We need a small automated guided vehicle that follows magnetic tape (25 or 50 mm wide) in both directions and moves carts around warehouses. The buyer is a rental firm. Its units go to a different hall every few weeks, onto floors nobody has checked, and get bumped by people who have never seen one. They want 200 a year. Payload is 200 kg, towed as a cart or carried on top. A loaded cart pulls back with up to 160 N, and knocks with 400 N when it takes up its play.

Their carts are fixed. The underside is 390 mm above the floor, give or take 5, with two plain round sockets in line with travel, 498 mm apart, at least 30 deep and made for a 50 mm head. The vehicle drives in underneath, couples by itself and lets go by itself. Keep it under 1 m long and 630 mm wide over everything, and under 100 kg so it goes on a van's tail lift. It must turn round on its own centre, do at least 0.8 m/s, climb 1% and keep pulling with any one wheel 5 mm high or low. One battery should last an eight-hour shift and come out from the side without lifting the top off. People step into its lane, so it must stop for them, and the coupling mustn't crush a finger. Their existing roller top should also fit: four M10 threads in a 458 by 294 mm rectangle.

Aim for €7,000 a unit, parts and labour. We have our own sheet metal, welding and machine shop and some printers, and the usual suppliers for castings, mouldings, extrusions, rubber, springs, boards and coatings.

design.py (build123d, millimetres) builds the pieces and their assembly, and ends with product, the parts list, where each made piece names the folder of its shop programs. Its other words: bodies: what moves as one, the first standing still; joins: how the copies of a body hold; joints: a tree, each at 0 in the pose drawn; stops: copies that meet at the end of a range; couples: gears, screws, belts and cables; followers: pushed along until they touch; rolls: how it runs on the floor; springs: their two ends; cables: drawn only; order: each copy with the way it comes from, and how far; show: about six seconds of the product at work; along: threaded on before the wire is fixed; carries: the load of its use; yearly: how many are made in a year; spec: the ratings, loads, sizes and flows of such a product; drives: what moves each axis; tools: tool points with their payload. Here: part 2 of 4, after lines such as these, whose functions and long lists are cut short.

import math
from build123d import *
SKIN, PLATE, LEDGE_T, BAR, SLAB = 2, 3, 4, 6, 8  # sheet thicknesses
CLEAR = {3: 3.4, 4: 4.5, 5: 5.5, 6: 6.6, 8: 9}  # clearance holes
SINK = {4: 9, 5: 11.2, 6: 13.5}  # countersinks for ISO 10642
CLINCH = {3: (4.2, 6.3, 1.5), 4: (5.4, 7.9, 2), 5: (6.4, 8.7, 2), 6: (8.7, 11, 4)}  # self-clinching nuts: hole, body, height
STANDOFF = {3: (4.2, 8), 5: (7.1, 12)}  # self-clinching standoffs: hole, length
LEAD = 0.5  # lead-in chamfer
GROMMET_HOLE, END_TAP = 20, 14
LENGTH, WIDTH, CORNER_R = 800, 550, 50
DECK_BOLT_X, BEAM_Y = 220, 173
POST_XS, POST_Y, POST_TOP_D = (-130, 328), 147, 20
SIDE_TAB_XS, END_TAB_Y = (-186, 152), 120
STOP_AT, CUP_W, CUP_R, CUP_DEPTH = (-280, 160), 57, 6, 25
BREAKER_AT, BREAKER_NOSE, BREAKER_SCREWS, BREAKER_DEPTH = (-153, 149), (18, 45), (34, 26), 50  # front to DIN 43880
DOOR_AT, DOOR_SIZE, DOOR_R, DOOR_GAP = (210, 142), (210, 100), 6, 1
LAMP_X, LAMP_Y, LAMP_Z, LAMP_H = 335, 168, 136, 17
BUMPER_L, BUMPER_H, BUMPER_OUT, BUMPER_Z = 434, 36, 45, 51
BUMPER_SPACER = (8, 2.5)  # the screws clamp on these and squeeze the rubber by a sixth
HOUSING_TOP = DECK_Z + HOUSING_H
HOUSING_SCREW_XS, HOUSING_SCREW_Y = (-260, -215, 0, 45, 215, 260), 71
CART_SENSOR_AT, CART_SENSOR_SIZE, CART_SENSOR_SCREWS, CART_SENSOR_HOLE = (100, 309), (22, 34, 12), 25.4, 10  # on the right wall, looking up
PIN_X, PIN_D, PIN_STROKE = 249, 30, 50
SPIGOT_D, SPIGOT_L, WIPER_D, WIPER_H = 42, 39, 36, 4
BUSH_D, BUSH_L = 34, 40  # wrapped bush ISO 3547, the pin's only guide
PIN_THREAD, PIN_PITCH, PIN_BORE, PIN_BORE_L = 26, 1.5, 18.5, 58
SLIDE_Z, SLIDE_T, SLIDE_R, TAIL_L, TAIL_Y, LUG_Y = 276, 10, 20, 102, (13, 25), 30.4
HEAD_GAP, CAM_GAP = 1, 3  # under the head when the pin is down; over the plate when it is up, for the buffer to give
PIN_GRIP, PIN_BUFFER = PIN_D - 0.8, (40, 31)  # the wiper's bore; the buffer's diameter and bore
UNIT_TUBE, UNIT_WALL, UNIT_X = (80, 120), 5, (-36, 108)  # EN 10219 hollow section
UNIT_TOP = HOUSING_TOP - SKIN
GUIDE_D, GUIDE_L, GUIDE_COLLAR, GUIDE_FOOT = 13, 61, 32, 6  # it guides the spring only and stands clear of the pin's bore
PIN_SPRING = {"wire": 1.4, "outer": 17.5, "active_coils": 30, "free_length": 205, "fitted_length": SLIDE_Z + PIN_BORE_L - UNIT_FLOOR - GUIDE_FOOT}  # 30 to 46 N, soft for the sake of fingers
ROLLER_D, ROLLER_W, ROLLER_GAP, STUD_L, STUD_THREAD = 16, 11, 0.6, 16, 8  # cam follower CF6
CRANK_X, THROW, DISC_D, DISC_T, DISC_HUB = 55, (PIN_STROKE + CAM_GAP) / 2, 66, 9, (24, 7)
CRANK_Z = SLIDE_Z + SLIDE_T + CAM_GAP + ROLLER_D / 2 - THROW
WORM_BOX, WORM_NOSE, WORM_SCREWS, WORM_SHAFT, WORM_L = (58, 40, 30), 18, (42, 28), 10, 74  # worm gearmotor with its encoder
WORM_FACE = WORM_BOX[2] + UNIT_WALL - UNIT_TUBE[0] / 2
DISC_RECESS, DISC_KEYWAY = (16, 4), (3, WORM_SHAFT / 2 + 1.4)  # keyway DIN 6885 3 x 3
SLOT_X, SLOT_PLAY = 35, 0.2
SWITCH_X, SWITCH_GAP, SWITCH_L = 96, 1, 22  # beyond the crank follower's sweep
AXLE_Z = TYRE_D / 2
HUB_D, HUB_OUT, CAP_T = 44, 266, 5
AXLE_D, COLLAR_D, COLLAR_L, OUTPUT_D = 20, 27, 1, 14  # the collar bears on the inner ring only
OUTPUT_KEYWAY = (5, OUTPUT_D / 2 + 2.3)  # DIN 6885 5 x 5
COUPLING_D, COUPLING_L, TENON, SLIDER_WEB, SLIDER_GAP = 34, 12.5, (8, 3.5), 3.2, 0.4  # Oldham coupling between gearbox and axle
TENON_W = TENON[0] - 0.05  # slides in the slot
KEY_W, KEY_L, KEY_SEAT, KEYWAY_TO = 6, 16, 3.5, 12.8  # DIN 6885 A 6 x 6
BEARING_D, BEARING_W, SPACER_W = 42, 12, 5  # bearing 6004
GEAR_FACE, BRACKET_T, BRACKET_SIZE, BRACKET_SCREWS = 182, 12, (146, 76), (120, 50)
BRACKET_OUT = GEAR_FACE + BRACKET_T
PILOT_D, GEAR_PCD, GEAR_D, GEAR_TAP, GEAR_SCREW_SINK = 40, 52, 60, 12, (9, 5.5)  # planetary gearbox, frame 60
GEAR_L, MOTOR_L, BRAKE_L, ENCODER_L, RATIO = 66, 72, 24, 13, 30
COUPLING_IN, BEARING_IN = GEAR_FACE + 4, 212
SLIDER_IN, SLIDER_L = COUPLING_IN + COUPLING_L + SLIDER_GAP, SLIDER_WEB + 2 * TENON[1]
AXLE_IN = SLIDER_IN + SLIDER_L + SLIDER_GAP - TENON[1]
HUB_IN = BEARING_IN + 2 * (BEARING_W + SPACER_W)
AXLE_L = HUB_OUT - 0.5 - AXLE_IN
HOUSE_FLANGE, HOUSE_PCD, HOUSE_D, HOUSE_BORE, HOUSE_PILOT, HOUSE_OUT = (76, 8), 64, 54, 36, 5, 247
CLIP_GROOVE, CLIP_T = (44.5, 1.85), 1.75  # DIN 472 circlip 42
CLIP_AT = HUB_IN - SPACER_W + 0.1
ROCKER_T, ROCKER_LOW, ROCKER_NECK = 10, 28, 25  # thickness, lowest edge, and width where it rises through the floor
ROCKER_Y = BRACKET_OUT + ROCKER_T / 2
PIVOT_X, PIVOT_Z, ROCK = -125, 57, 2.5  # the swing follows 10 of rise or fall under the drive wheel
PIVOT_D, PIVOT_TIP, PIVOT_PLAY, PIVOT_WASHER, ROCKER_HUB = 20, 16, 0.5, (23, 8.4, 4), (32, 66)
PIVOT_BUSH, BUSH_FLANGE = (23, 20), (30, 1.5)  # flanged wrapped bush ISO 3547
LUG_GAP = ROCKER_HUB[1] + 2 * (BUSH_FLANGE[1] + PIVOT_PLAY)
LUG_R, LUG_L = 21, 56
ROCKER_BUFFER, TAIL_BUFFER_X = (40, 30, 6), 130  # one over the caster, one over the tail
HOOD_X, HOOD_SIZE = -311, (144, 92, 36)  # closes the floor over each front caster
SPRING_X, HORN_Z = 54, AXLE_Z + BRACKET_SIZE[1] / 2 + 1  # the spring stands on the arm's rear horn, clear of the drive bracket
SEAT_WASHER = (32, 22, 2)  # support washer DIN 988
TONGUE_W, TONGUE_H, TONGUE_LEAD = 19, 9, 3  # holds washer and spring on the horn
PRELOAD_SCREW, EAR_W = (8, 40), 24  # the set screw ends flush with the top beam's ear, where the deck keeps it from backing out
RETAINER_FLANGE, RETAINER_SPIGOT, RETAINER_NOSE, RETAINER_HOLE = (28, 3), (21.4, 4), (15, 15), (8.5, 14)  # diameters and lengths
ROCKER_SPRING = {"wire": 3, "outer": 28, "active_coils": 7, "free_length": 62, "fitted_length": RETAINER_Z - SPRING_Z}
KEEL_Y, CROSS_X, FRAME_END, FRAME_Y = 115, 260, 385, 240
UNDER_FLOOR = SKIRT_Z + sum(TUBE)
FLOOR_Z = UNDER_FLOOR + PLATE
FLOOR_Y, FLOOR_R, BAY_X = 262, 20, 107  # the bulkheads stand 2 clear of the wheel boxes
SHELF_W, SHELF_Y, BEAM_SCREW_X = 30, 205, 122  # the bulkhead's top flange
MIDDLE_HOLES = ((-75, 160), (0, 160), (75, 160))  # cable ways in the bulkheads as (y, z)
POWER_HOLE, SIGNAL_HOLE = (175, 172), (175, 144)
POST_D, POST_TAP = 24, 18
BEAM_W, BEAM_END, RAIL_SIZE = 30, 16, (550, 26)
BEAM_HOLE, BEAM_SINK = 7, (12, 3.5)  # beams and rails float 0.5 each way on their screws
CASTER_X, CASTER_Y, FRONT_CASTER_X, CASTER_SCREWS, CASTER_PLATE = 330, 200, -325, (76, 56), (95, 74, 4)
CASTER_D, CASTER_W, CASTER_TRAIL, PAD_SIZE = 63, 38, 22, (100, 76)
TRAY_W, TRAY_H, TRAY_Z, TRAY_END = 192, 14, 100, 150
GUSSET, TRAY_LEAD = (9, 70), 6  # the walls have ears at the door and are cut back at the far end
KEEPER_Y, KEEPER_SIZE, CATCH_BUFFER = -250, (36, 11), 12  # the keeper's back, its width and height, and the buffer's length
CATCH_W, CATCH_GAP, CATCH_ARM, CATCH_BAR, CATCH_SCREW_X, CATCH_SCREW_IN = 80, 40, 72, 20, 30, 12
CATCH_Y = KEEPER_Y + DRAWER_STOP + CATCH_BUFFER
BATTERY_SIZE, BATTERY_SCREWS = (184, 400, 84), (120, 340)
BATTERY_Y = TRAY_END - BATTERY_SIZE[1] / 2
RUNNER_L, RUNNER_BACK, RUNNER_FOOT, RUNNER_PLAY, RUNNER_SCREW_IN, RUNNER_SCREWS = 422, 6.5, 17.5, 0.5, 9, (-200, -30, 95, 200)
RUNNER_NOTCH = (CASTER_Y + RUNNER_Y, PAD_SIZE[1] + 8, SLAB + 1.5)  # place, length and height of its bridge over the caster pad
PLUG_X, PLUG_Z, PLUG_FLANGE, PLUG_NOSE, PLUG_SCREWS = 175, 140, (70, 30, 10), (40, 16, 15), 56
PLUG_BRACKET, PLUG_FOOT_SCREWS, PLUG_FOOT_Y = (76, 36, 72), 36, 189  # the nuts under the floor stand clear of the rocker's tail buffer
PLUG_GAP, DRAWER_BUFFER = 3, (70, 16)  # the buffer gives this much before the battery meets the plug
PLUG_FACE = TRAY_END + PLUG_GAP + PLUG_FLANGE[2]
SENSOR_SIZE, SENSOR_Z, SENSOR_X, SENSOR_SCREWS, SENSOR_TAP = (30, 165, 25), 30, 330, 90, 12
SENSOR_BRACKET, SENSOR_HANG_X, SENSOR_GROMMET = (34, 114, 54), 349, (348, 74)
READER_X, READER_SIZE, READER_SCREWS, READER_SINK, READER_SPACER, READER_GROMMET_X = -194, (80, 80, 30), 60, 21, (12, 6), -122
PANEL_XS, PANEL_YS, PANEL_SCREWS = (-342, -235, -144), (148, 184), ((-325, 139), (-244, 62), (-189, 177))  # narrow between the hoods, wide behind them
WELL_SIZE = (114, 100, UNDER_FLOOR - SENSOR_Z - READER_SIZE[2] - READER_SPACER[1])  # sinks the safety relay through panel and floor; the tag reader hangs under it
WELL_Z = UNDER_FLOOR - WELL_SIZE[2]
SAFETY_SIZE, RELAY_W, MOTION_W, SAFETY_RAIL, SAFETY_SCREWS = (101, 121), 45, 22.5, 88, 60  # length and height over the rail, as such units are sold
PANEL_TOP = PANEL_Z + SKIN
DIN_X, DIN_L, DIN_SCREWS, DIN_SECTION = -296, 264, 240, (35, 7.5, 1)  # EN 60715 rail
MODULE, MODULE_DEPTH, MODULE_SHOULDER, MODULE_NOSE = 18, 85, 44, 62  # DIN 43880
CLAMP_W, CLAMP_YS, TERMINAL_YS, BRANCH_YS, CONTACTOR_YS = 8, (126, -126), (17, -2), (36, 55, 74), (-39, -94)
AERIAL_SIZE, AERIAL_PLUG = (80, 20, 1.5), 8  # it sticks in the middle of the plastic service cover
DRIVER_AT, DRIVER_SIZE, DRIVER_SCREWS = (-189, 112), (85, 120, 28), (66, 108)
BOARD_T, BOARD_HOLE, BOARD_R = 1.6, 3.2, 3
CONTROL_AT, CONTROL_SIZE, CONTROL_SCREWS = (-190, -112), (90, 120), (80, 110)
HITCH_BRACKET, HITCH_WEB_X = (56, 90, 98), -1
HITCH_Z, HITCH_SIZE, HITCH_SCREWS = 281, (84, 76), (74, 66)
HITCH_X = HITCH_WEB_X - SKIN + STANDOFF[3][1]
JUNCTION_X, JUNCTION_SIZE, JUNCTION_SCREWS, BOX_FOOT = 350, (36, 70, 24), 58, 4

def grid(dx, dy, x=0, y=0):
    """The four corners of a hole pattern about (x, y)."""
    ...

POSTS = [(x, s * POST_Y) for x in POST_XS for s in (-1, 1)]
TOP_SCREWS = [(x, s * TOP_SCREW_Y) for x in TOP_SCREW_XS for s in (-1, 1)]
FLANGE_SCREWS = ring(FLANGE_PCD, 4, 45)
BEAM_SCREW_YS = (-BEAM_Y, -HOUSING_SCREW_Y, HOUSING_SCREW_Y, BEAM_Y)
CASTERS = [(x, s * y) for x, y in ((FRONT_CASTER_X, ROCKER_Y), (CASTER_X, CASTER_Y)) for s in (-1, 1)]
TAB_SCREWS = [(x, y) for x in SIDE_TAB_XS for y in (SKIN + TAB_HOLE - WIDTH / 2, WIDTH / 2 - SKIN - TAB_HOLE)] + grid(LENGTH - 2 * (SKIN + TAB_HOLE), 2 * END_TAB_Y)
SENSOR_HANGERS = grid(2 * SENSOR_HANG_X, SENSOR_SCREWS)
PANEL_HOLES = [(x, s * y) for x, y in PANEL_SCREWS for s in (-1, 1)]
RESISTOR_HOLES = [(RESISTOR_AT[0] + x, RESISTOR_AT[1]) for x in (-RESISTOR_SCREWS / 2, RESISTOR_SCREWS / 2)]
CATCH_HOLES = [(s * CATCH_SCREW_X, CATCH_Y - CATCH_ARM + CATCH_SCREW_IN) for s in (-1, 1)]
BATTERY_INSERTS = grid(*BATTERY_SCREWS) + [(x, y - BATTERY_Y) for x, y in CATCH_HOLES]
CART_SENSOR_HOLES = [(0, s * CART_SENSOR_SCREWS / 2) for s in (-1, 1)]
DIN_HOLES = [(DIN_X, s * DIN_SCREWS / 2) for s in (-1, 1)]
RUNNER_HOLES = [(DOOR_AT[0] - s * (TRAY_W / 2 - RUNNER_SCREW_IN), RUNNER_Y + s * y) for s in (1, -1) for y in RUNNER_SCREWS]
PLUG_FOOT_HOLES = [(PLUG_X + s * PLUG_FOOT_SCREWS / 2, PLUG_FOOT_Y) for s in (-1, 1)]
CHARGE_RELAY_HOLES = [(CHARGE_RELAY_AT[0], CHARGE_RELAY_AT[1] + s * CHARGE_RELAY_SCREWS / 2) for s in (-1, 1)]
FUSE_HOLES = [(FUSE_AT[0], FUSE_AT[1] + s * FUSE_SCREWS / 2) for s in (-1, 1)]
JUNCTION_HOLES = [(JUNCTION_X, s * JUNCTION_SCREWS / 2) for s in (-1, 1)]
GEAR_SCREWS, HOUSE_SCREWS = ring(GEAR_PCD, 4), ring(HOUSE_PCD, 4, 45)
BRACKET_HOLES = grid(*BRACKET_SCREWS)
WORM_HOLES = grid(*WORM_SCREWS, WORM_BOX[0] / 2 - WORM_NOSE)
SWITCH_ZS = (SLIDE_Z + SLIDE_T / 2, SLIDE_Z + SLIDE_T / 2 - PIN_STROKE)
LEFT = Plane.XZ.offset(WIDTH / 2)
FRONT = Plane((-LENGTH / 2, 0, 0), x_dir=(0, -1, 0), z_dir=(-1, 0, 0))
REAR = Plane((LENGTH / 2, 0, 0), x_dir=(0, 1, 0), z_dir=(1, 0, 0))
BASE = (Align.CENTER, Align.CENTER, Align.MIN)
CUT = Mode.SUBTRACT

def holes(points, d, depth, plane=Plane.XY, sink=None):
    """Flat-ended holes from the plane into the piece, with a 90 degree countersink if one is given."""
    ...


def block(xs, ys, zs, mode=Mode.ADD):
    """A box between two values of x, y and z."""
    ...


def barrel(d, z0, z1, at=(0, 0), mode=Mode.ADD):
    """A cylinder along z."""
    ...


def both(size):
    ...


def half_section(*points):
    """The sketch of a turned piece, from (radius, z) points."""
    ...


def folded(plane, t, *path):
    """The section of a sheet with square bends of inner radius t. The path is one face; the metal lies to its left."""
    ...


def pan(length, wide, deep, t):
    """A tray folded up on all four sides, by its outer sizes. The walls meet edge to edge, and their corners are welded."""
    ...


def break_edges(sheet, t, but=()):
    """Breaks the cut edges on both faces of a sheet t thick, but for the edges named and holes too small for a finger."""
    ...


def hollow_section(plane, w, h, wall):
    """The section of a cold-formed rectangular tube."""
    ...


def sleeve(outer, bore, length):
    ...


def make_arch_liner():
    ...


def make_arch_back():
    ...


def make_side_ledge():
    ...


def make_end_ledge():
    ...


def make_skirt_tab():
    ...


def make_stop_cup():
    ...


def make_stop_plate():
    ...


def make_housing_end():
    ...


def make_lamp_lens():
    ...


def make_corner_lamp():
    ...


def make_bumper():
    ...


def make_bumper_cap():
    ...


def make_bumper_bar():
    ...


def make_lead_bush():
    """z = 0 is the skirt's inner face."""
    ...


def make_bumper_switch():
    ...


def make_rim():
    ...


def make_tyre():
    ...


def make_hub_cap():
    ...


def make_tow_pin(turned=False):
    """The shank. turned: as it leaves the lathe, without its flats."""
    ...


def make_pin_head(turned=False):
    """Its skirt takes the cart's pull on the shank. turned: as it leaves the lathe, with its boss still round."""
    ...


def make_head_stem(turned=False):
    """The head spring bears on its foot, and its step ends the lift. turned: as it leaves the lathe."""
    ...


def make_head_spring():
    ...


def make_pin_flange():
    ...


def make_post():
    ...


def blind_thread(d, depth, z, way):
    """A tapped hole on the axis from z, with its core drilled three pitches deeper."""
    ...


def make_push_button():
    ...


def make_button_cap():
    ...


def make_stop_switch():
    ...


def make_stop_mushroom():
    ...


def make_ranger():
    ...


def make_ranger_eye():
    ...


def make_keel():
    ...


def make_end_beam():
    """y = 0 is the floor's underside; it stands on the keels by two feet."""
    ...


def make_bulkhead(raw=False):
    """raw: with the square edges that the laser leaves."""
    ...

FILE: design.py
def floor_plate(end):
    """The floor of an end bay with the holes that both bays have; end is -1 at the front."""
    top = Plane.XY.offset(PLATE)

    def here(points):
        return [p for p in points if p[0] * end > 0]

    with BuildPart() as floor:
        with BuildSketch() as outline:
            with Locations((end * (BAY_X + FRAME_END) / 2, 0)):
                Rectangle(FRAME_END - BAY_X, 2 * FLOOR_Y)
            fillet(outline.vertices().group_by(Axis.X)[0 if end < 0 else -1], FLOOR_R)
        extrude(amount=PLATE)
        holes(here(POSTS), CLEAR[8], PLATE, top)
        holes(here(TAB_SCREWS), CLINCH[5][0], PLATE, top)
        holes(here(SENSOR_HANGERS), CLEAR[5], PLATE, top)
        holes([(end * SENSOR_GROMMET[0], -end * SENSOR_GROMMET[1])], GROMMET_HOLE, PLATE, top)
    return floor.part


def make_front_floor():
    top = Plane.XY.offset(PLATE)
    with BuildPart() as floor:
        add(floor_plate(-1))
        holes(PANEL_HOLES, STANDOFF[5][0], PLATE, top)
        holes(RESISTOR_HOLES, 3, PLATE, top)
        with BuildSketch():
            with Locations((HOOD_X, -ROCKER_Y), (HOOD_X, ROCKER_Y)):
                RectangleRounded(HOOD_SIZE[0] - 2 * PLATE, HOOD_SIZE[1] - 2 * PLATE, PLATE)
            with Locations((READER_X, 0)):
                RectangleRounded(WELL_SIZE[0] - 2 * SKIN, WELL_SIZE[1] - 2 * SKIN, SKIN)
        extrude(amount=PLATE, mode=CUT)
        holes([(READER_GROMMET_X, 0)], GROMMET_HOLE, PLATE, top)
    return floor.part


def make_rear_floor():
    top = Plane.XY.offset(PLATE)
    with BuildPart() as floor:
        add(floor_plate(1))
        holes(RUNNER_HOLES, CLEAR[4], PLATE, top)
        holes([p for c in CASTERS[2:] for p in grid(*CASTER_SCREWS, *c)], 10, PLATE, top)
        holes([(DOOR_AT[0] + x, y) for x, y in CATCH_HOLES], SINK[5] + 2, PLATE, top)  # a driver reaches the catch's screws
        holes(PLUG_FOOT_HOLES, CLINCH[5][0], PLATE, top)
        holes(JUNCTION_HOLES + FUSE_HOLES + CHARGE_RELAY_HOLES, 3, PLATE, top)
    return floor.part


def make_caster_pad():
    with BuildPart() as pad:
        with BuildSketch():
            RectangleRounded(*PAD_SIZE, 6)
        extrude(amount=SLAB)
        holes(grid(*CASTER_SCREWS), 8, SLAB, Plane.XY.offset(SLAB))
    return pad.part


def make_caster_hood():
    return pan(*HOOD_SIZE, PLATE)


def make_relay_well():
    top = Plane.XY.offset(SKIN)
    with BuildPart() as well:
        add(pan(*WELL_SIZE, SKIN))
        holes(grid(READER_SCREWS, READER_SCREWS), CLINCH[5][0], SKIN, top)
        holes([(0, y) for y in both(SAFETY_SCREWS)], CLINCH[4][0], SKIN, top)
    return well.part


def pivot_lug(bore):
    """Stands in the corner between floor and bulkhead; the origin is on the pivot."""
    back, top = -BAY_X - PIVOT_X, UNDER_FLOOR - PIVOT_Z
    with BuildPart() as lug:
        with BuildSketch() as outline:
            Polygon((back, -LUG_R), (back, top - 4), (back - 4, top), (back - LUG_L, top), (-LUG_R, -LUG_R), align=None)
            fillet(outline.vertices().sort_by_distance((-LUG_R, -LUG_R))[0], 10)
            Circle(bore / 2, mode=CUT)
        extrude(amount=SLAB)
    return lug.part


def make_inner_lug():
    return pivot_lug(PIVOT_D)


def make_outer_lug():
    return pivot_lug(PIVOT_TIP)


def beam_screw_holes(y):
    """Two wide holes, counterbored so that the heads lie under the deck."""
    for d, depth in ((BEAM_HOLE, BAR), BEAM_SINK):
        holes([(x, y) for x in both(2 * BEAM_SCREW_X)], d, depth, Plane.XY.offset(BAR))


def make_top_beam():
    """Ties the bulkheads and the posts, carries the deck, and backs the rocker's spring with its rear ear. Alike at both ends, so it serves both sides."""
    near, far = (abs(x) for x in POST_XS)
    inner, outer, post_in = BEAM_Y - BEAM_W / 2, BEAM_Y + BEAM_W / 2, POST_Y - BEAM_END
    tip = ROCKER_Y + EAR_W / 2
    root = EAR_W / 2 + tip - outer
    ear = [(SPRING_X - root, outer), (SPRING_X - EAR_W / 2, tip), (SPRING_X + EAR_W / 2, tip), (SPRING_X + root, outer)]
    half = [*ear, (DECK_BOLT_X + 20, outer), (far + BEAM_END, POST_Y + BEAM_END), (far + BEAM_END, post_in), (far - BEAM_END, post_in),
            (DECK_BOLT_X + 10, inner), (near + 45, inner), (near + BEAM_END, post_in), (near - BEAM_END, post_in), (near - 45, inner)]
    top = Plane.XY.offset(BAR)
    with BuildPart() as beam:
        with BuildSketch() as outline:
            Polygon(*half[::-1], *[(-x, y) for x, y in half], align=None)
            fillet(outline.vertices(), 6)
        extrude(amount=BAR)
        holes([(s * x, POST_Y) for s in (-1, 1) for x in POST_XS], POST_TOP_D + 0.6, BAR, top)
        beam_screw_holes(BEAM_Y)
        holes([(s * DECK_BOLT_X, BEAM_Y) for s in (-1, 1)], 6, BAR, top)
        holes([(s * SPRING_X, ROCKER_Y) for s in (-1, 1)], PRELOAD_SCREW[0], BAR, top)
    return beam.part


def make_housing_rail():
    top = Plane.XY.offset(BAR)
    with BuildPart() as rail:
        with BuildSketch():
            RectangleRounded(*RAIL_SIZE, 4)
        extrude(amount=BAR)
        holes([(x, 0) for x in HOUSING_SCREW_XS], 5, BAR, top)
        beam_screw_holes(0)
    return rail.part


# Casters, bought

def make_caster_plate():
    with BuildPart() as plate:
        with BuildSketch():
            RectangleRounded(*CASTER_PLATE[:2], 8)
        extrude(amount=-CASTER_PLATE[2])
        holes(grid(*CASTER_SCREWS), CLEAR[8], CASTER_PLATE[2])
        barrel(36, -CASTER_PLATE[2], -13)
        barrel(44, -13, -16)
    return plate.part


def make_caster_fork():
    axle = CASTER_D / 2 - UNDER_FLOOR
    with BuildPart() as fork:
        barrel(64, -CASTER_PLATE[2] - 0.1, -19)
        barrel(36.1, 0, -12.9, mode=CUT)
        barrel(44.2, -12.9, -16.1, mode=CUT)
        for side in (-1, 1):
            with BuildSketch(Plane.XZ.offset(side * (CASTER_W / 2 + 2.1))):
                Polygon((-20, -18), (CASTER_TRAIL - 8, axle - 6), (CASTER_TRAIL + 10, axle), (22, -18), align=None)
                with Locations((CASTER_TRAIL, axle)):
                    Circle(10)
            extrude(amount=2, both=True)
        with Locations((CASTER_TRAIL, 0, axle)):
            Cylinder(5, CASTER_W + 10, rotation=(90, 0, 0))
    return fork.part


def make_caster_wheel():
    with BuildPart() as wheel:
        Cylinder(CASTER_D / 2, CASTER_W)
        fillet(wheel.edges().filter_by(GeomType.CIRCLE), 4)
        Cylinder(5.04, CASTER_W, mode=CUT)
    return wheel.part


# Rocker; its arm is drawn as seen from the left, with y up

HOOD_ROOF = FLOOR_Z + HOOD_SIZE[2] - PLATE


def before_swing(x, z, angle):
    """The point of the rocker that comes to (x, z) once its tail has risen by the angle."""
    point = Vector(x - PIVOT_X, z - PIVOT_Z).rotate(Axis.Z, -angle)
    return PIVOT_X + point.X, PIVOT_Z + point.Y


def make_rocker_arm(raw=False):
    """The bearing housing's flange lies in its cradle; its rib and its tail meet their buffers flat. raw: with the square edges that the laser leaves."""
    pad, horn, under = FRONT_CASTER_X + PAD_SIZE[0] / 2, BRACKET_SIZE[0] / 2, UNDER_FLOOR - ROCKER_BUFFER[2]
    neck, reach, cradle = pad + ROCKER_NECK, ROCKER_BUFFER[0] / 2, HOUSE_FLANGE[0] + 0.6
    rib = [before_swing(x, HOOD_ROOF - ROCKER_BUFFER[2], -ROCK) for x in (neck, FRONT_CASTER_X - reach)]
    tail = [before_swing(x, under, ROCK) for x in (TAIL_BUFFER_X + reach, horn + 12)]
    with BuildPart() as arm:
        with BuildSketch() as outline:
            Polygon((rib[1][0], UNDER_FLOOR + SLAB), (pad, UNDER_FLOOR + SLAB), (pad, 72), (neck + 5, 46), (PIVOT_X - 20, ROCKER_LOW), (horn, ROCKER_LOW), (tail[0][0], 52), *tail,
                    (horn, HORN_Z), (-horn, HORN_Z), (-horn - 12, under), (PIVOT_X - 20, under), (neck, under - 5), *rib, align=None)
            fillet([v for v in outline.vertices() if v.Y != UNDER_FLOOR + SLAB], 4)
            with Locations((SPRING_X, HORN_Z)):
                Rectangle(TONGUE_W, TONGUE_H, align=(Align.CENTER, Align.MIN))
            chamfer(outline.vertices().group_by(Axis.Y)[-1], TONGUE_LEAD)
            with Locations((0, AXLE_Z)):
                Circle(cradle / 2, mode=CUT)
                Rectangle(cradle, BRACKET_SIZE[1], align=(Align.CENTER, Align.MIN), mode=CUT)
            with Locations((PIVOT_X, PIVOT_Z)):
                Circle(ROCKER_HUB[0] / 2, mode=CUT)
        extrude(amount=ROCKER_T)
        holes(grid(*BRACKET_SCREWS, 0, AXLE_Z), 8, ROCKER_T, Plane.XY.offset(ROCKER_T))
        if not raw:
            break_edges(arm, ROCKER_T)
    return arm.part


def make_rocker_hub(turned=False):
    """turned: before it is welded in and reamed."""
    with BuildPart() as hub:
        add(sleeve(ROCKER_HUB[0] - 0.1, PIVOT_BUSH[0] - 0.4 * turned, ROCKER_HUB[1]))
        chamfer(hub.edges().filter_by(GeomType.CIRCLE), LEAD + 0.2 * turned)
    return hub.part


def make_pivot_bush():
    """z = 0 is the back of its flange."""
    with BuildPart() as bush:
        barrel(BUSH_FLANGE[0], 0, BUSH_FLANGE[1])
        barrel(PIVOT_BUSH[0] + 0.05, 0, -PIVOT_BUSH[1])
        barrel(PIVOT_D + 0.04, BUSH_FLANGE[1], -PIVOT_BUSH[1], mode=CUT)  # the bore as it is once pressed in
        chamfer(bush.edges().filter_by(GeomType.CIRCLE).group_by(Axis.Z)[0], 0.3)
    return bush.part


def make_pivot_pin():
    """z = 0 is the shoulder that its screw draws against the outer lug; its other end floats in the inner one."""
    with BuildPart() as pin:
        barrel(PIVOT_D - 0.03, 0, -LUG_GAP - SLAB - 2)
        chamfer(pin.edges().filter_by(GeomType.CIRCLE), LEAD)
        barrel(PIVOT_TIP - 0.03, 0, SLAB - 1)
        chamfer(pin.edges().sort_by(Axis.Z)[-1], LEAD)
        blind_thread(8, POST_TAP, SLAB - 1, -1)
    return pin.part


def make_rocker_buffer():
    with BuildPart() as buffer:
        Box(*ROCKER_BUFFER, align=BASE)
    return buffer.part


def make_rocker_spring():
    return coil_spring(ROCKER_SPRING)


def make_spring_retainer():
    """z = 0 is the face on the spring. The preload screw bears on the floor of its hole, below that face, so it hangs steady."""
    (rim, top), (spigot, neck), (nose, drop) = ((d / 2, length) for d, length in (RETAINER_FLANGE, RETAINER_SPIGOT, RETAINER_NOSE))
    with BuildPart() as retainer:
        revolve(half_section((0, -drop), (nose, -drop), (spigot, -neck), (spigot, 0), (rim, 0), (rim, top), (0, top)), Axis.Z)
        holes([(0, 0)], *RETAINER_HOLE, Plane.XY.offset(top))
        chamfer(retainer.edges().filter_by(GeomType.CIRCLE).group_by(Axis.Z)[-1], LEAD)
    return retainer.part


# Drive module; z runs outward along the axle

def make_drive_bracket():
    top = Plane.XY.offset(BRACKET_T)
    with BuildPart() as bracket:
        with BuildSketch():
            RectangleRounded(*BRACKET_SIZE, 8)
            Circle(PILOT_D / 2, mode=CUT)
        extrude(amount=BRACKET_T)
        chamfer([e for e in bracket.edges().filter_by(GeomType.CIRCLE) if round(2 * e.radius, 3) == PILOT_D], LEAD)
        holes(BRACKET_HOLES, CLEAR[8], BRACKET_T, top)
        holes(GEAR_SCREWS, CLEAR[5], BRACKET_T, top)
        holes(GEAR_SCREWS, *GEAR_SCREW_SINK, top)
        holes(HOUSE_SCREWS, 5, BRACKET_T, top)
    return bracket.part


def make_bearing_housing():
    """z = 0 is the face that seats on the bracket."""
    pilot, seat, nose, clip = (PILOT_D - 0.04) / 2, BEARING_IN - BRACKET_OUT, HOUSE_OUT - BRACKET_OUT, CLIP_AT - BRACKET_OUT
    with BuildPart() as housing:
        revolve(half_section((HOUSE_BORE / 2, -HOUSE_PILOT), (pilot - LEAD, -HOUSE_PILOT), (pilot, LEAD - HOUSE_PILOT), (pilot, 0), (HOUSE_FLANGE[0] / 2, 0), (HOUSE_FLANGE[0] / 2, HOUSE_FLANGE[1]),
                             (HOUSE_D / 2, HOUSE_FLANGE[1]), (HOUSE_D / 2, nose), (BEARING_D / 2, nose), (BEARING_D / 2, seat), (HOUSE_BORE / 2, seat)), Axis.Z)
        chamfer(housing.edges().filter_by(GeomType.CIRCLE).group_by(Axis.Z)[-1], LEAD)
        barrel(CLIP_GROOVE[0], clip, clip + CLIP_GROOVE[1], mode=CUT)
        holes(HOUSE_SCREWS, CLEAR[5], HOUSE_FLANGE[1], Plane.XY.offset(HOUSE_FLANGE[1]))
    return housing.part


KEY_AT = (HUB_IN + HUB_OUT) / 2 - LEAD


def flats(z0, z1, along_y=False):
    """Cuts a round end of the coupling back to its tenon."""
    for side in (-1, 1):
        spans = both(2 * COUPLING_D), (side * TENON_W / 2, side * COUPLING_D)
        block(*spans[::-1 if along_y else 1], (z0, z1), CUT)


def make_axle(turned=False):
    """turned: as it leaves the lathe."""
    shoulder, hub = BEARING_IN - AXLE_IN, HUB_IN - SPACER_W - AXLE_IN
    with BuildPart() as axle:
        barrel(COUPLING_D, 0, shoulder - COLLAR_L)
        chamfer(axle.edges().sort_by(Axis.Z)[-1], LEAD)
        barrel(COLLAR_D, shoulder - COLLAR_L, shoulder)
        barrel(AXLE_D + 0.01, shoulder, hub)  # k5 in the bearings
        barrel(AXLE_D - 0.03, hub, AXLE_L)
        levels = axle.edges().filter_by(GeomType.CIRCLE).group_by(Axis.Z)
        chamfer(levels[0] + levels[-1], LEAD)
        blind_thread(6, END_TAP, AXLE_L, -1)
        if not turned:
            with BuildSketch(Plane.XZ.offset(KEY_SEAT - AXLE_D / 2)):
                with Locations((0, KEY_AT - AXLE_IN)):
                    SlotOverall(KEY_L, KEY_W, rotation=90)
            extrude(amount=-KEY_W, mode=CUT)
            flats(0, TENON[1], along_y=True)
    return axle.part


def make_coupling_hub(turned=False):
    """turned: as it leaves the lathe."""
    length = COUPLING_L + TENON[1]
    with BuildPart() as hub:
        add(sleeve(COUPLING_D, OUTPUT_D, length))
        chamfer(hub.edges().filter_by(GeomType.CIRCLE), LEAD)
        if not turned:
            block(both(OUTPUT_KEYWAY[0]), (0, OUTPUT_KEYWAY[1]), (0, length), CUT)
            flats(COUPLING_L, length)
    return hub.part


def make_coupling_slider(turned=False):
    """It floats, greased, on the crossed tenons, so the gearbox and the axle need not be in line."""
    with BuildPart() as slider:
        barrel(COUPLING_D, 0, SLIDER_L)
        chamfer(slider.edges().filter_by(GeomType.CIRCLE), LEAD)
        if not turned:
            block(both(COUPLING_D + 1), both(TENON[0]), (0, TENON[1]), CUT)
            block(both(TENON[0]), both(COUPLING_D + 1), (SLIDER_L - TENON[1], SLIDER_L), CUT)
    return slider.part


def make_bearing_spacer():
    return sleeve(COLLAR_D - 1, AXLE_D + 0.2, SPACER_W)


def make_outer_spacer():
    return sleeve(BEARING_D - 0.1, HOUSE_BORE, SPACER_W - 0.05)


def make_wheel_key():
    with BuildPart() as key:
        with BuildSketch(Plane.XZ):
            SlotOverall(KEY_L - 0.2, KEY_W - 0.02, rotation=90)
        extrude(amount=-KEY_W)
    return key.part


def make_circlip():
    with BuildPart() as clip:
        add(sleeve(CLIP_GROOVE[0], BEARING_D - 3.5, CLIP_T))
        block(both(8), (0, BEARING_D), (0, CLIP_T), CUT)
    return clip.part


def make_gearbox():
    with BuildPart() as gearbox:
        barrel(GEAR_D, 0, -GEAR_L)
        barrel(PILOT_D - 0.04, 0, 3)
        add(motor_frame(-GEAR_L, 12 - GEAR_L))
        barrel(17.05, 3, -GEAR_L, mode=CUT)
        barrel(44, -20, -40.2, mode=CUT)
        holes(GEAR_SCREWS, 5, GEAR_TAP)
    return gearbox.part


def motor_frame(z0, z1):
    with BuildPart() as frame:
        block(both(GEAR_D), both(GEAR_D), (z0, z1))
        chamfer(frame.edges().filter_by(Axis.Z), 6)
    return frame.part


def make_gearbox_output():
    seat = COUPLING_IN - GEAR_FACE
    with BuildPart() as output:
        barrel(43, -20.1, -40.1)
        barrel(10.1, -25.9, -40.1, mode=CUT)
        barrel(17, -20.1, seat)
        barrel(OUTPUT_D - 0.03, seat, seat + COUPLING_L)
        chamfer(output.edges().sort_by(Axis.Z)[-1], LEAD)
        block(both(OUTPUT_KEYWAY[0] - 0.03), (0, OUTPUT_D / 2 + 2), (seat, seat + COUPLING_L - LEAD))
    return output.part


def make_drive_motor():
    with BuildPart() as motor:
        add(motor_frame(-MOTOR_L, 0))
        barrel(10.05, 0, -MOTOR_L, mode=CUT)
        barrel(31, -12, 12 - MOTOR_L, mode=CUT)
        block(both(24), (0, GEAR_D / 2 + 8), (-MOTOR_L + 4, -MOTOR_L + 11))  # plug
        barrel(10.05, 0, -MOTOR_L, mode=CUT)
    return motor.part


def make_drive_rotor():
    with BuildPart() as rotor:
        barrel(10, GEAR_L - 26, -MOTOR_L - BRAKE_L - 8)
        barrel(30, -12.1, 12.1 - MOTOR_L)
    return rotor.part


def make_drive_brake():
    return sleeve(56, 10.5, BRAKE_L)


def make_drive_encoder():
    with BuildPart() as encoder:
        barrel(46, 0, ENCODER_L)
        barrel(10.5, 4, ENCODER_L, mode=CUT)
    return encoder.part


def coil_spring(spring):
    return sleeve(spring["outer"], spring["outer"] - 2 * spring["wire"], spring["fitted_length"])


# Pin unit; drawn about the pin's axis, with x toward the middle of the vehicle

SLOT_ZS = (SWITCH_ZS[0] + CAM_GAP + 1, SWITCH_ZS[1] - HEAD_GAP - 2)  # the roller never meets the slot's ends
SLOT_DEPTH = UNIT_WALL + 2

def make_pin_frame():
    """z = 0 is the top face."""
    wide, high = UNIT_TUBE
    motor_side, switch_side = Plane.XZ.offset(wide / 2), Plane.XZ.offset(SLOT_DEPTH - wide / 2)
    with BuildPart() as frame:
        extrude(hollow_section(Plane((UNIT_X[0], 0, -high / 2), x_dir=(0, 1, 0), z_dir=(1, 0, 0)), wide, high, UNIT_WALL), UNIT_X[1] - UNIT_X[0])
        holes([(0, 0)], SPIGOT_D, UNIT_WALL)
        holes(FLANGE_SCREWS, 5, UNIT_WALL)
        holes([(0, 0)], CLEAR[6], UNIT_WALL, Plane.XY.offset(UNIT_WALL - high))
        holes([(CRANK_X + u, CRANK_Z - UNIT_TOP + v) for u, v in WORM_HOLES], CLEAR[4], UNIT_WALL, motor_side)
        holes([(SWITCH_X, z - UNIT_TOP) for z in SWITCH_ZS], 8, SLOT_DEPTH, switch_side)
        with BuildSketch(switch_side):
            with Locations((SLOT_X, sum(SLOT_ZS) / 2 - UNIT_TOP)):
                SlotCenterToCenter(SLOT_ZS[0] - SLOT_ZS[1], ROLLER_D + SLOT_PLAY, rotation=90)
        extrude(amount=-SLOT_DEPTH, mode=CUT)
    return frame.part


def make_pin_bush():
    with BuildPart() as bush:
        add(sleeve(BUSH_D + 0.06, PIN_D + 0.04, BUSH_L))  # the bore as it is once pressed in
        chamfer(bush.edges().filter_by(GeomType.CIRCLE), LEAD)
    return bush.part


def make_guide_shaft():
    """The spring stands on its collar, and the slide plate's travel ends there."""
    with BuildPart() as shaft:
        barrel(GUIDE_COLLAR, 0, GUIDE_FOOT)
        barrel(GUIDE_D, GUIDE_FOOT, GUIDE_L)
        levels = shaft.edges().filter_by(GeomType.CIRCLE).group_by(Axis.Z)
        chamfer(levels[0] + levels[-1], 1)
        blind_thread(6, END_TAP, 0, 1)
    return shaft.part


def make_pin_spring():
    return coil_spring(PIN_SPRING)


def make_pin_buffer():
    return sleeve(*PIN_BUFFER, HOUSING_TOP - SPIGOT_L - SLIDE_Z - SLIDE_T)


def make_slide_plate():
    with BuildPart() as plate:
        with BuildSketch() as outline:
            Circle(SLIDE_R)
            Polygon((-SLIDE_R, 0), (0, TAIL_Y[0]), (TAIL_L, TAIL_Y[0]), (TAIL_L, TAIL_Y[1]), (SLOT_X + 16, TAIL_Y[1]), (SLOT_X + 10, LUG_Y), (-SLIDE_R, LUG_Y), align=None)
            fillet(outline.vertices().group_by(Axis.X)[-1], 2)
            fillet(outline.vertices().sort_by_distance((-SLIDE_R, LUG_Y))[0], SLIDE_R)
            Circle(PIN_THREAD / 2, mode=CUT)
        extrude(amount=SLIDE_T)
        holes([(SLOT_X, SLIDE_T / 2)], 6, LUG_Y - TAIL_Y[0], Plane.XZ.offset(-TAIL_Y[0]))
    return plate.part


DISC_L = DISC_HUB[1] + DISC_T
WORM_SHAFT_L = 1 + DISC_L - DISC_RECESS[1] - 0.5


def make_crank_disc():
    with BuildPart() as disc:
        barrel(DISC_HUB[0], 0, DISC_HUB[1])
        barrel(DISC_D, DISC_HUB[1], DISC_L)
        chamfer(disc.edges().sort_by(Axis.Z)[-1], LEAD)
        barrel(WORM_SHAFT, 0, DISC_L, mode=CUT)
        chamfer(disc.edges().filter_by(GeomType.CIRCLE).group_by(Axis.Z)[0], LEAD)
        barrel(DISC_RECESS[0], DISC_L - DISC_RECESS[1], DISC_L, mode=CUT)
        block(both(DISC_KEYWAY[0]), (0, DISC_KEYWAY[1]), (0, DISC_L), CUT)
        holes([(0, -THROW)], 6, DISC_T, Plane.XY.offset(DISC_L))
    return disc.part


def make_pin_motor():
    """z = 0 is the gearbox's face; the motor points along x."""
    length, wide, deep = WORM_BOX
    with BuildPart() as motor:
        block((-WORM_NOSE, length - WORM_NOSE), both(wide), (-deep, 0))
        fillet(motor.edges().filter_by(Axis.Z).group_by(Axis.X)[0], 4)
        with BuildSketch(Plane.YZ.offset(length - WORM_NOSE)):
            with Locations((0, 1 - deep / 2)):
                Circle(deep / 2 - 1)
        extrude(amount=WORM_L)
        barrel(WORM_SHAFT + 4.05, 0, -6, mode=CUT)
        barrel(24, -6, -18, mode=CUT)
        holes(WORM_HOLES, 4, 10, Plane.XY.offset(10 - deep))
    return motor.part


def make_pin_motor_shaft():
    end = WORM_SHAFT_L
    with BuildPart() as shaft:
        barrel(23, -6.1, -17.9)
        barrel(WORM_SHAFT + 4, -6.1, 1)
        barrel(WORM_SHAFT - 0.03, 1, end)
        block(both(2.97), (0, WORM_SHAFT / 2 + 1.2), (2, end - 1))
        barrel(4, end - 10, end, mode=CUT)
    return shaft.part


def make_follower_stud():
    with BuildPart() as stud:
        barrel(6, -STUD_L, STUD_THREAD - STUD_L)
        barrel(5.99, STUD_THREAD - STUD_L, 0)
        barrel(11, 0, ROLLER_GAP - 0.05)
        barrel(9, 0, ROLLER_GAP + ROLLER_W + 0.05)
        barrel(11, ROLLER_GAP + ROLLER_W + 0.05, 2 * ROLLER_GAP + ROLLER_W)
        hex_socket(3, 2 * ROLLER_GAP + ROLLER_W, 3)
    return stud.part


def make_pin_switch():
    with BuildPart() as switch:
        barrel(8, 0, SWITCH_L)
    return switch.part


def make_cart_sensor():
    """z = 0 is the housing's wall; its lens looks along y, and its lead leaves through the wall."""
    with BuildPart() as sensor:
        Box(*CART_SENSOR_SIZE, align=BASE)
        barrel(CART_SENSOR_HOLE - 1, 0, -2 * SKIN)
        block(both(CART_SENSOR_SIZE[0] - 6), (CART_SENSOR_SIZE[1] / 2 - 0.5, CART_SENSOR_SIZE[1]), (2, CART_SENSOR_SIZE[2] - 2), CUT)
        holes(CART_SENSOR_HOLES, CLEAR[3], CART_SENSOR_SIZE[2], Plane.XY.offset(CART_SENSOR_SIZE[2]))
    return sensor.part


def make_hitch_bracket():
    """z = 0 is the underside of the housing's top."""
    reach, wide, drop = HITCH_BRACKET
    with BuildPart() as bracket:
        extrude(folded(Plane.XZ, SKIN, (HITCH_WEB_X, -drop), (HITCH_WEB_X, 0), (HITCH_WEB_X - reach, 0)), wide / 2, both=True)
        holes(TOP_SCREWS, CLINCH[5][0], SKIN)
        holes(grid(*HITCH_SCREWS, 0, HITCH_Z - UNIT_TOP), STANDOFF[3][0], SKIN, Plane.YZ.offset(HITCH_WEB_X))
    return bracket.part


# Battery drawer

def make_battery_tray():
    front, top = SKIN - WIDTH / 2, TRAY_H + GUSSET[1]
    with BuildPart() as tray:
        extrude(folded(Plane.XZ.offset(-front), SKIN, (-TRAY_W / 2, top), (-TRAY_W / 2, 0), (TRAY_W / 2, 0), (TRAY_W / 2, top)), front - TRAY_END, dir=Plane.XZ.z_dir)
        with BuildSketch(Plane.YZ):
            Polygon((front + GUSSET[0] - 3, top), (front + GUSSET[0], TRAY_H), (TRAY_END - 2 * TRAY_LEAD, TRAY_H), (TRAY_END, TRAY_H - TRAY_LEAD), (TRAY_END, top), align=None)
        extrude(amount=TRAY_W, both=True, mode=CUT)
        holes(grid(*BATTERY_SCREWS, 0, BATTERY_Y) + CATCH_HOLES, CLEAR[5], SKIN, Plane.XY.offset(SKIN))
    return tray.part


def make_drawer_catch():
    """A steel fork, screwed through the tray to the battery. The keeper runs between its arms and meets the buffer on its bar.
    Its screws then lie outside the door, and only with both undone does the drawer come right out. z runs down from the tray."""
    with BuildPart() as catch:
        with BuildSketch() as outline:
            with Locations((0, -CATCH_BAR)):
                Rectangle(CATCH_W, CATCH_BAR + CATCH_ARM, align=(Align.CENTER, Align.MIN))
            Rectangle(CATCH_GAP, CATCH_ARM, align=(Align.CENTER, Align.MIN), mode=CUT)
            fillet(outline.vertices(), 2)
        extrude(amount=BAR)
        holes([(x, CATCH_Y - y) for x, y in CATCH_HOLES], CLEAR[5], BAR, Plane.XY.offset(BAR), SINK[5])
    return catch.part


def make_catch_buffer():
    with BuildPart() as buffer:
        Box(KEEPER_SIZE[0], CATCH_BUFFER, BAR - LEAD, align=(Align.CENTER, Align.MIN, Align.MIN))
    return buffer.part


def make_drawer_keeper():
    with BuildPart() as keeper:
        Box(*KEEPER_SIZE, BAR, align=(Align.CENTER, Align.MIN, Align.MIN))
    return keeper.part


def runner_section():
    """x = 0 is the tray's wall and z = 0 the floor."""
    sole, lip = TRAY_Z - FLOOR_Z, TRAY_Z - FLOOR_Z + TRAY_H + RUNNER_PLAY
    return [(-RUNNER_BACK, 0), (RUNNER_FOOT, 0), (RUNNER_FOOT, sole), (-RUNNER_PLAY, sole), (-RUNNER_PLAY, lip), (3, lip), (3, lip + 5), (-RUNNER_BACK, lip + 5)]


def make_battery_runner():
    with BuildPart() as runner:
        with BuildSketch(Plane.XZ):
            Polygon(*runner_section(), align=None)
        extrude(amount=RUNNER_L / 2, both=True)
        middle, length, high = RUNNER_NOTCH
        block((-RUNNER_BACK, RUNNER_FOOT), [middle + v for v in both(length)], (0, high), CUT)
        holes([(RUNNER_SCREW_IN, y) for y in RUNNER_SCREWS], 4, TRAY_Z - FLOOR_Z, Plane.XY.offset(TRAY_Z - FLOOR_Z))
    return runner.part


def make_drawer_buffer():
    with BuildPart() as buffer:
        Box(DRAWER_BUFFER[0], PLUG_FACE - TRAY_END, DRAWER_BUFFER[1])
    return buffer.part


def make_battery():
    x, z = PLUG_X - DOOR_AT[0], PLUG_Z - TRAY_Z - SKIN
    with BuildPart() as battery:
        Box(*BATTERY_SIZE, align=BASE)
        fillet(battery.edges().filter_by(Axis.Y), 4)
        block([x + v for v in both(PLUG_NOSE[0])], (BATTERY_SIZE[1] / 2 - PLUG_NOSE[2] - 1, BATTERY_SIZE[1]), [z + v for v in both(PLUG_NOSE[1] + 1)], CUT)  # its sprung contacts bear on the plug's flanks
        holes(BATTERY_INSERTS, 5, 10, Plane.XY.offset(10))
    return battery.part


def make_battery_plug():
    """z = 0 is the flange's face toward the battery; the nose points to -z."""
    with BuildPart() as plug:
        block(both(PLUG_NOSE[0]), both(PLUG_NOSE[1]), (-PLUG_NOSE[2], PLUG_FLANGE[2] + 14))
        chamfer(plug.edges().group_by(Axis.Z)[0], 2)
        Box(*PLUG_FLANGE, align=BASE)
        holes([(u, 0) for u in both(PLUG_SCREWS)], 4, PLUG_FLANGE[2], Plane.XY.offset(PLUG_FLANGE[2]))
    return plug.part


def make_plug_bracket():
    """y = 0 is the face that carries the plug."""
    wide, foot, high = PLUG_BRACKET
    with BuildPart() as bracket:
        extrude(folded(Plane.YZ, PLATE, (0, high), (0, 0), (foot, 0)), wide / 2, both=True)
        with BuildSketch(Plane.XZ):
            with Locations((0, PLUG_Z - FLOOR_Z)):
                Rectangle(PLUG_NOSE[0] + 1, PLUG_NOSE[1] + 1)
        extrude(amount=-PLATE, mode=CUT)
        holes([(u, PLUG_Z - FLOOR_Z) for u in both(PLUG_SCREWS)], CLEAR[4], PLATE, Plane.XZ)
        holes([(u, PLUG_FOOT_Y - PLUG_FACE) for u in both(PLUG_FOOT_SCREWS)], CLEAR[5], PLATE, Plane.XY.offset(PLATE))
    return bracket.part


# Sensors and electrics

def make_sensor_bracket():
    """x = 0 is the face that carries the sensor, z = 0 the floor's underside."""
    reach, wide, drop = SENSOR_BRACKET
    with BuildPart() as bracket:
        extrude(folded(Plane.XZ, SKIN, (SKIN, -drop), (SKIN, 0), (SKIN - reach, 0)), wide / 2, both=True)
        holes([(SENSOR_X - SENSOR_HANG_X, y) for y in both(SENSOR_SCREWS)], CLINCH[5][0], SKIN)
        holes([(SENSOR_X - x, y) for x, y in JUNCTION_HOLES], 7, SKIN)  # clear of the junction box's screws
        with BuildSketch(Plane.YZ):
            with Locations(*[(y, SENSOR_Z + SENSOR_SIZE[2] / 2 + 2 - UNDER_FLOOR) for y in both(SENSOR_SCREWS)]):
                SlotCenterToCenter(10, CLEAR[4], rotation=90)  # sets the height over the tape
        extrude(amount=SKIN, mode=CUT)
    return bracket.part


def make_guide_sensor():
    with BuildPart() as sensor:
        Box(*SENSOR_SIZE, align=(Align.MAX, Align.CENTER, Align.MIN))
        chamfer(sensor.edges().filter_by(Axis.Y), 1.5)
        holes([(y, SENSOR_SIZE[2] / 2) for y in both(SENSOR_SCREWS)], 4, SENSOR_TAP, Plane.YZ)
    return sensor.part


def make_tag_reader():
    with BuildPart() as reader:
        Box(*READER_SIZE, align=BASE)
        fillet(reader.edges().filter_by(Axis.Z), 6)
        holes(grid(READER_SCREWS, READER_SCREWS), CLEAR[5], READER_SIZE[2], Plane.XY.offset(READER_SIZE[2]))
        holes(grid(READER_SCREWS, READER_SCREWS), 10, READER_SINK, Plane.XY.offset(READER_SINK))
    return reader.part


def make_control_panel():
    top = Plane.XY.offset(SKIN)
    with BuildPart() as panel:
        with BuildSketch() as outline:
            (front, step, back), (narrow, wide) = PANEL_XS, PANEL_YS
            half = [(front, narrow), (step, narrow), (step, wide), (back, wide), (back, WELL_SIZE[1] / 2 - SKIN), (READER_X - WELL_SIZE[0] / 2 + SKIN, WELL_SIZE[1] / 2 - SKIN)]
            Polygon(*half[::-1], *[(x, -y) for x, y in half], align=None)
            fillet(outline.vertices(), 3)
        extrude(amount=SKIN)
        holes(PANEL_HOLES, CLEAR[5], SKIN, top)
        holes(DIN_HOLES + grid(*DRIVER_SCREWS, *DRIVER_AT), CLINCH[4][0], SKIN, top)
        holes(grid(*CONTROL_SCREWS, *CONTROL_AT), STANDOFF[3][0], SKIN, top)
    return panel.part


def make_breaker_plate():
    with BuildPart() as plate:
        with BuildSketch():
            RectangleRounded(BREAKER_SCREWS[0] + 12, BREAKER_SCREWS[1] + 14, 3)
        extrude(amount=SKIN)
        holes(grid(*BREAKER_SCREWS), CLEAR[3], SKIN, Plane.XY.offset(SKIN))
    return plate.part


def din_rail(length, screws):
    wide, high, t = DIN_SECTION
    with BuildPart() as rail:
        block(both(wide), both(length), (high - t, high))
        block(both(27), both(length), (0, high))
        block(both(27 - 2 * t), both(length), (t, high), CUT)
        holes([(0, y) for y in both(screws)], CLEAR[4], t, Plane.XY.offset(t))
    return rail.part


def din_module(wide, nose=MODULE_NOSE, lever=False, depth=MODULE_DEPTH, shoulder=MODULE_SHOULDER):
    """A device that clips on the rail; z = 0 is the rail's top."""
    with BuildPart() as module:
        block(both(depth), both(wide), (-3, shoulder))
        block(both(45), both(wide), (shoulder - 1, nose))
        block(both(DIN_SECTION[0]), both(wide), (-DIN_SECTION[2], 0), CUT)
        block(both(DIN_SECTION[0] - 1.6), both(wide), (-3, 0), CUT)
        if lever:
            block((0, 8), both(wide - 6), (nose, nose + 6))
    return module.part


def safety_module(wide):
    """Its wires enter at both ends, near the top."""
    return din_module(wide, SAFETY_SIZE[1], depth=SAFETY_SIZE[0], shoulder=SAFETY_SIZE[1] - 2)


def make_radio():
    with BuildPart() as radio:
        add(din_module(MODULE))
        with BuildSketch(Plane.XZ.offset(-MODULE / 2)):
            with Locations((0, MODULE_NOSE - AERIAL_PLUG)):
                Circle(AERIAL_PLUG / 2)
        extrude(amount=-AERIAL_PLUG)
    return radio.part


def make_aerial():
    with BuildPart() as aerial:
        Box(*AERIAL_SIZE, align=BASE)
    return aerial.part


def make_motor_controller():
    with BuildPart() as driver:
        Box(*DRIVER_SIZE[:2], 4, align=BASE)
        block(both(DRIVER_SIZE[0]), both(DRIVER_SCREWS[1] - 12), (4, DRIVER_SIZE[2]))
        chamfer(driver.edges().group_by(Axis.Z)[-1], 2)
        holes(grid(*DRIVER_SCREWS), CLEAR[4], 4, Plane.XY.offset(4))
    return driver.part


def flanged_box(size, screws):
    with BuildPart() as box:
        Box(*size[:2], BOX_FOOT, align=BASE)
        block(both(size[0]), both(screws - 8), (BOX_FOOT, size[2]))
        holes([(0, y) for y in both(screws)], CLEAR[3], BOX_FOOT, Plane.XY.offset(BOX_FOOT))
    return box.part


def bare_board(size, screws):
    with BuildPart() as board:
        with BuildSketch():
            RectangleRounded(*size, BOARD_R)
        extrude(amount=BOARD_T)
        holes(grid(*screws), BOARD_HOLE, BOARD_T, Plane.XY.offset(BOARD_T))
    return board.part


def make_control_board():
    return bare_board(CONTROL_SIZE, CONTROL_SCREWS)


def make_hitch_board():
    return bare_board(HITCH_SIZE, HITCH_SCREWS)


# Standard parts

def hex_socket(across, top, depth):
    with Locations((0, 0, top - depth / 2)):
        for angle in (0, 60, 120):
            Box(across, across / math.sqrt(3), depth, rotation=(0, 0, angle), mode=CUT)


def make_screw(kind, d, length):
    """ISO 4762 cap, ISO 7380 button, ISO 10642 countersunk or ISO 4026 set screw."""
    r, tip = d / 2, min(0.12 * d, 0.6)
    head_r = {"cap": {3: 2.75, 4: 3.5, 5: 4.25, 6: 5, 8: 6.5}, "button": {3: 2.85, 4: 3.8, 5: 4.75, 6: 5.25, 8: 7}}.get(kind, {}).get(d, 1.12 * d)
    top = {"cap": d, "button": 0.55 * d}.get(kind, 0)
    head = {"cap": [(r, 0), (head_r, 0), (head_r, 0.9 * top), (0.9 * head_r, top)],
            "button": [(r, 0), (head_r, 0), (head_r, 0.15 * top), (0.9 * head_r, 0.4 * top), (0.4 * head_r, top)],
            "sunk": [(r, r - head_r), (head_r, 0)], "set": [(r, 0)]}[kind]
    with BuildPart() as screw:
        revolve(half_section((0, -length), (r - tip, -length), (r, tip - length), *head, (0, top)), Axis.Z)
        hex_socket({"cap": 0.8, "set": 0.5}.get(kind, 0.6) * d, top, 0.4 * d)
    return screw.part


def make_nut(d, across, height):
    with BuildPart() as nut:
        with BuildSketch():
            RegularPolygon(across / 2, 6, major_radius=False)
            Circle(d / 2, mode=CUT)
        extrude(amount=height)
    return nut.part


def make_lock_nut():
    """ISO 7040 M6, with its nylon ring."""
    with BuildPart() as nut:
        add(make_nut(6, 10, 5.2))
        revolve(half_section((3, 5.2), (4.7, 5.2), (4, 7), (3, 7)), Axis.Z)
    return nut.part


def make_clinch_nut(d):
    hole, body, height = CLINCH[d]
    with BuildPart() as nut:
        barrel(body, 0, height)
        barrel(hole, -0.9, 0)
        barrel(d, -0.9, height, mode=CUT)
    return nut.part


def make_stud(d, length):
    with BuildPart() as stud:
        barrel(d, 0, length)
    return stud.part


def make_grommet():
    with BuildPart() as grommet:
        barrel(GROMMET_HOLE + 2, -2, PLATE + 2)
        chamfer(grommet.edges().filter_by(GeomType.CIRCLE), 0.8)
        barrel(GROMMET_HOLE + 2, 0, PLATE, mode=CUT)
        barrel(GROMMET_HOLE, 0, PLATE)
        barrel(GROMMET_HOLE - 4, -2, PLATE + 2, mode=CUT)
    return grommet.part


# Places
HALVES = [Location(), Rot(0, 0, 180)]  # the second of each pair is the first, turned about the middle
FLIP = Rot(180, 0, 0)
DRIVES = [half * Pos(0, 0, AXLE_Z) * Plane.XZ.location for half in HALVES]  # left, right
UNITS = [half * Pos(-PIN_X, 0, 0) for half in HALVES]  # front, rear
ALONG_Y = Rot(-90, 0, 0)
CRANKS = [unit * Pos(CRANK_X, WORM_FACE, CRANK_Z) * ALONG_Y for unit in UNITS]
FOLLOWERS = [crank * Pos(0, -THROW, 1 + DISC_L) for crank in CRANKS] + [unit * Pos(SLOT_X, LUG_Y, SLIDE_Z + SLIDE_T / 2) * ALONG_Y for unit in UNITS]
SWITCHES = [unit * Pos(SWITCH_X, 0, z) * ALONG_Y for unit in UNITS for z in SWITCH_ZS]
PIVOTS = [Pos(PIVOT_X, s * ROCKER_Y, PIVOT_Z) * Rot(-90 * s, 0, 0) for s in (-1, 1)]  # z points outward
STRUTS = [Pos(SPRING_X, s * ROCKER_Y, 0) for s in (-1, 1)]  # the rocker springs' axes
UPRIGHT = Plane.XZ.location
HOODS = [Pos(HOOD_X, s * ROCKER_Y, HOOD_ROOF + PLATE) * FLIP for s in (-1, 1)]
CATCH = Pos(DOOR_AT[0], CATCH_Y, TRAY_Z) * FLIP
WELL = Pos(READER_X, 0, WELL_Z)
SAFETY = WELL * Pos(0, 0, SKIN + DIN_SECTION[1])
SIDE, ENDS = LEFT.location, [FRONT.location, REAR.location]
CUP, BREAKER, DOOR = SIDE * Pos(*STOP_AT, -SKIN - CUP_DEPTH), SIDE * Pos(*BREAKER_AT), SIDE * Pos(*DOOR_AT)
CUPS = [half * CUP for half in HALVES]
BUMPERS = [end * Pos(0, BUMPER_Z) for end in ENDS]
PROFILE = Rot(0, -90, 0)  # the bumper's section, pointing outward
CORNERS = [half * Pos(0, 0, LAMP_Z) * turn for half in HALVES for turn in (Location(), FLIP)]
TABS = [*[Pos(x, s * (WIDTH / 2 - SKIN), FLOOR_Z) * Rot(0, 0, -90 * s) for x in SIDE_TAB_XS for s in (-1, 1)],
        *[half * Pos(SKIN - LENGTH / 2, y, FLOOR_Z) for half in HALVES for y in (-END_TAB_Y, END_TAB_Y)]]
SENSORS = [half * Pos(-SENSOR_X, 0, 0) for half in HALVES]
PLUG = Pos(PLUG_X, TRAY_END + PLUG_GAP, PLUG_Z) * ALONG_Y
HITCH = Pos(HITCH_X, 0, HITCH_Z) * Plane.YZ.location
RAIL_TOP = PANEL_TOP + DIN_SECTION[1]
MOTOR_AT = GEAR_FACE - GEAR_L
BEAM_SCREWS = [(s * BEAM_SCREW_X, y) for s in (-1, 1) for y in BEAM_SCREW_YS]
WALL_GROMMETS = [Pos(x, *p) * Plane.YZ.location for x, ps in ((-BAY_X, (*MIDDLE_HOLES, POWER_HOLE, SIGNAL_HOLE)), (BAY_X - PLATE, (POWER_HOLE, SIGNAL_HOLE))) for p in ps]
FLOOR_GROMMETS = [(-SENSOR_GROMMET[0], SENSOR_GROMMET[1]), (SENSOR_GROMMET[0], -SENSOR_GROMMET[1]), (READER_GROMMET_X, 0)]

if __name__ == "__main__":
    end_beam, coupling_hub, coupling_slider = make_end_beam(), make_coupling_hub(), make_coupling_slider()
    keel, bulkhead, pad, hood, post, inner_lug, outer_lug = make_keel(), make_bulkhead(), make_caster_pad(), make_caster_hood(), make_post(), make_inner_lug(), make_outer_lug()
    top_beam, housing_rail, liner, side_ledge, end_ledge, tab = make_top_beam(), make_housing_rail(), make_arch_liner(), make_side_ledge(), make_end_ledge(), make_skirt_tab()
    caster_plate, caster_fork, caster_wheel = make_caster_plate(), make_caster_fork(), make_caster_wheel()
    bracket, bearing_housing, axle, spacer, key, circlip = make_drive_bracket(), make_bearing_housing(), make_axle(), make_bearing_spacer(), make_wheel_key(), make_circlip()
    gearbox, output, motor, rotor, brake, encoder = make_gearbox(), make_gearbox_output(), make_drive_motor(), make_drive_rotor(), make_drive_brake(), make_drive_encoder()
    outer_spacer, inner_ring, outer_ring = make_outer_spacer(), sleeve(COLLAR_D, AXLE_D, BEARING_W), sleeve(BEARING_D, COLLAR_D + 0.6, BEARING_W)
    rim, tyre, hub_cap, arch_back, pivot_washer = make_rim(), make_tyre(), make_hub_cap(), make_arch_back(), sleeve(*PIVOT_WASHER)
    rocker_arm, rocker_hub, pivot_bush, pivot_pin, rocker_buffer = make_rocker_arm(), make_rocker_hub(), make_pivot_bush(), make_pivot_pin(), make_rocker_buffer()
    rocker_spring, retainer, seat_washer, preload_screw = make_rocker_spring(), make_spring_retainer(), sleeve(*SEAT_WASHER), make_screw("set", *PRELOAD_SCREW)
    pin_head, head_stem, head_spring, pin_buffer = make_pin_head(), make_head_stem(), make_head_spring(), make_pin_buffer()
    stop_cup, stop_plate, stop_switch, mushroom = make_stop_cup(), make_stop_plate(), make_stop_switch(), make_stop_mushroom()
    pin_frame, flange, bush, guide_shaft, pin_spring, pin = make_pin_frame(), make_pin_flange(), make_pin_bush(), make_guide_shaft(), make_pin_spring(), make_tow_pin()
    slide_plate, disc, pin_motor, pin_shaft, stud, switch = make_slide_plate(), make_crank_disc(), make_pin_motor(), make_pin_motor_shaft(), make_follower_stud(), make_pin_switch()
    roller, wiper, disc_washer, housing_end = sleeve(ROLLER_D, 9.05, ROLLER_W), sleeve(WIPER_D, PIN_GRIP, WIPER_H), sleeve(14, 4.3, 1), make_housing_end()
    bumper, bumper_cap, bumper_bar, ribbon, lens, lamp = make_bumper(), make_bumper_cap(), make_bumper_bar(), make_bumper_switch(), make_lamp_lens(), make_corner_lamp()
    lead_bush, bumper_spacer, end_clamp = make_lead_bush(), sleeve(BUMPER_SPACER[0], CLEAR[5], BUMPER_SPACER[1]), din_module(CLAMP_W, MODULE_SHOULDER)
    ranger, eye, button, button_cap, nut22, breaker_spacer = make_ranger(), make_ranger_eye(), make_push_button(), make_button_cap(), make_nut(22, 26, 4), make_nut(3, 5.5, BREAKER_DEPTH)
    runner, sensor_bracket, sensor, reader_spacer, grommet = make_battery_runner(), make_sensor_bracket(), make_guide_sensor(), sleeve(READER_SPACER[0], CLEAR[5], READER_SPACER[1]), make_grommet()
    terminal, branch, contactor = din_module(MODULE, MODULE_SHOULDER + 4), din_module(MODULE, lever=True), din_module(3 * MODULE)
    clinch3, clinch4, clinch5, clinch6 = (make_clinch_nut(d) for d in (3, 4, 5, 6))
    standoff3, standoff5 = (sleeve(STANDOFF[d][0], d, STANDOFF[d][1]) for d in (3, 5))
    nut4, nut6, thin8, weld_stud = make_nut(4, 7, 3.2), make_lock_nut(), make_nut(8, 13, 4), make_stud(4, 8)
    button3x8, button3x16, button4x8, button4x12 = (make_screw("button", *size) for size in ((3, 8), (3, 16), (4, 8), (4, 12)))
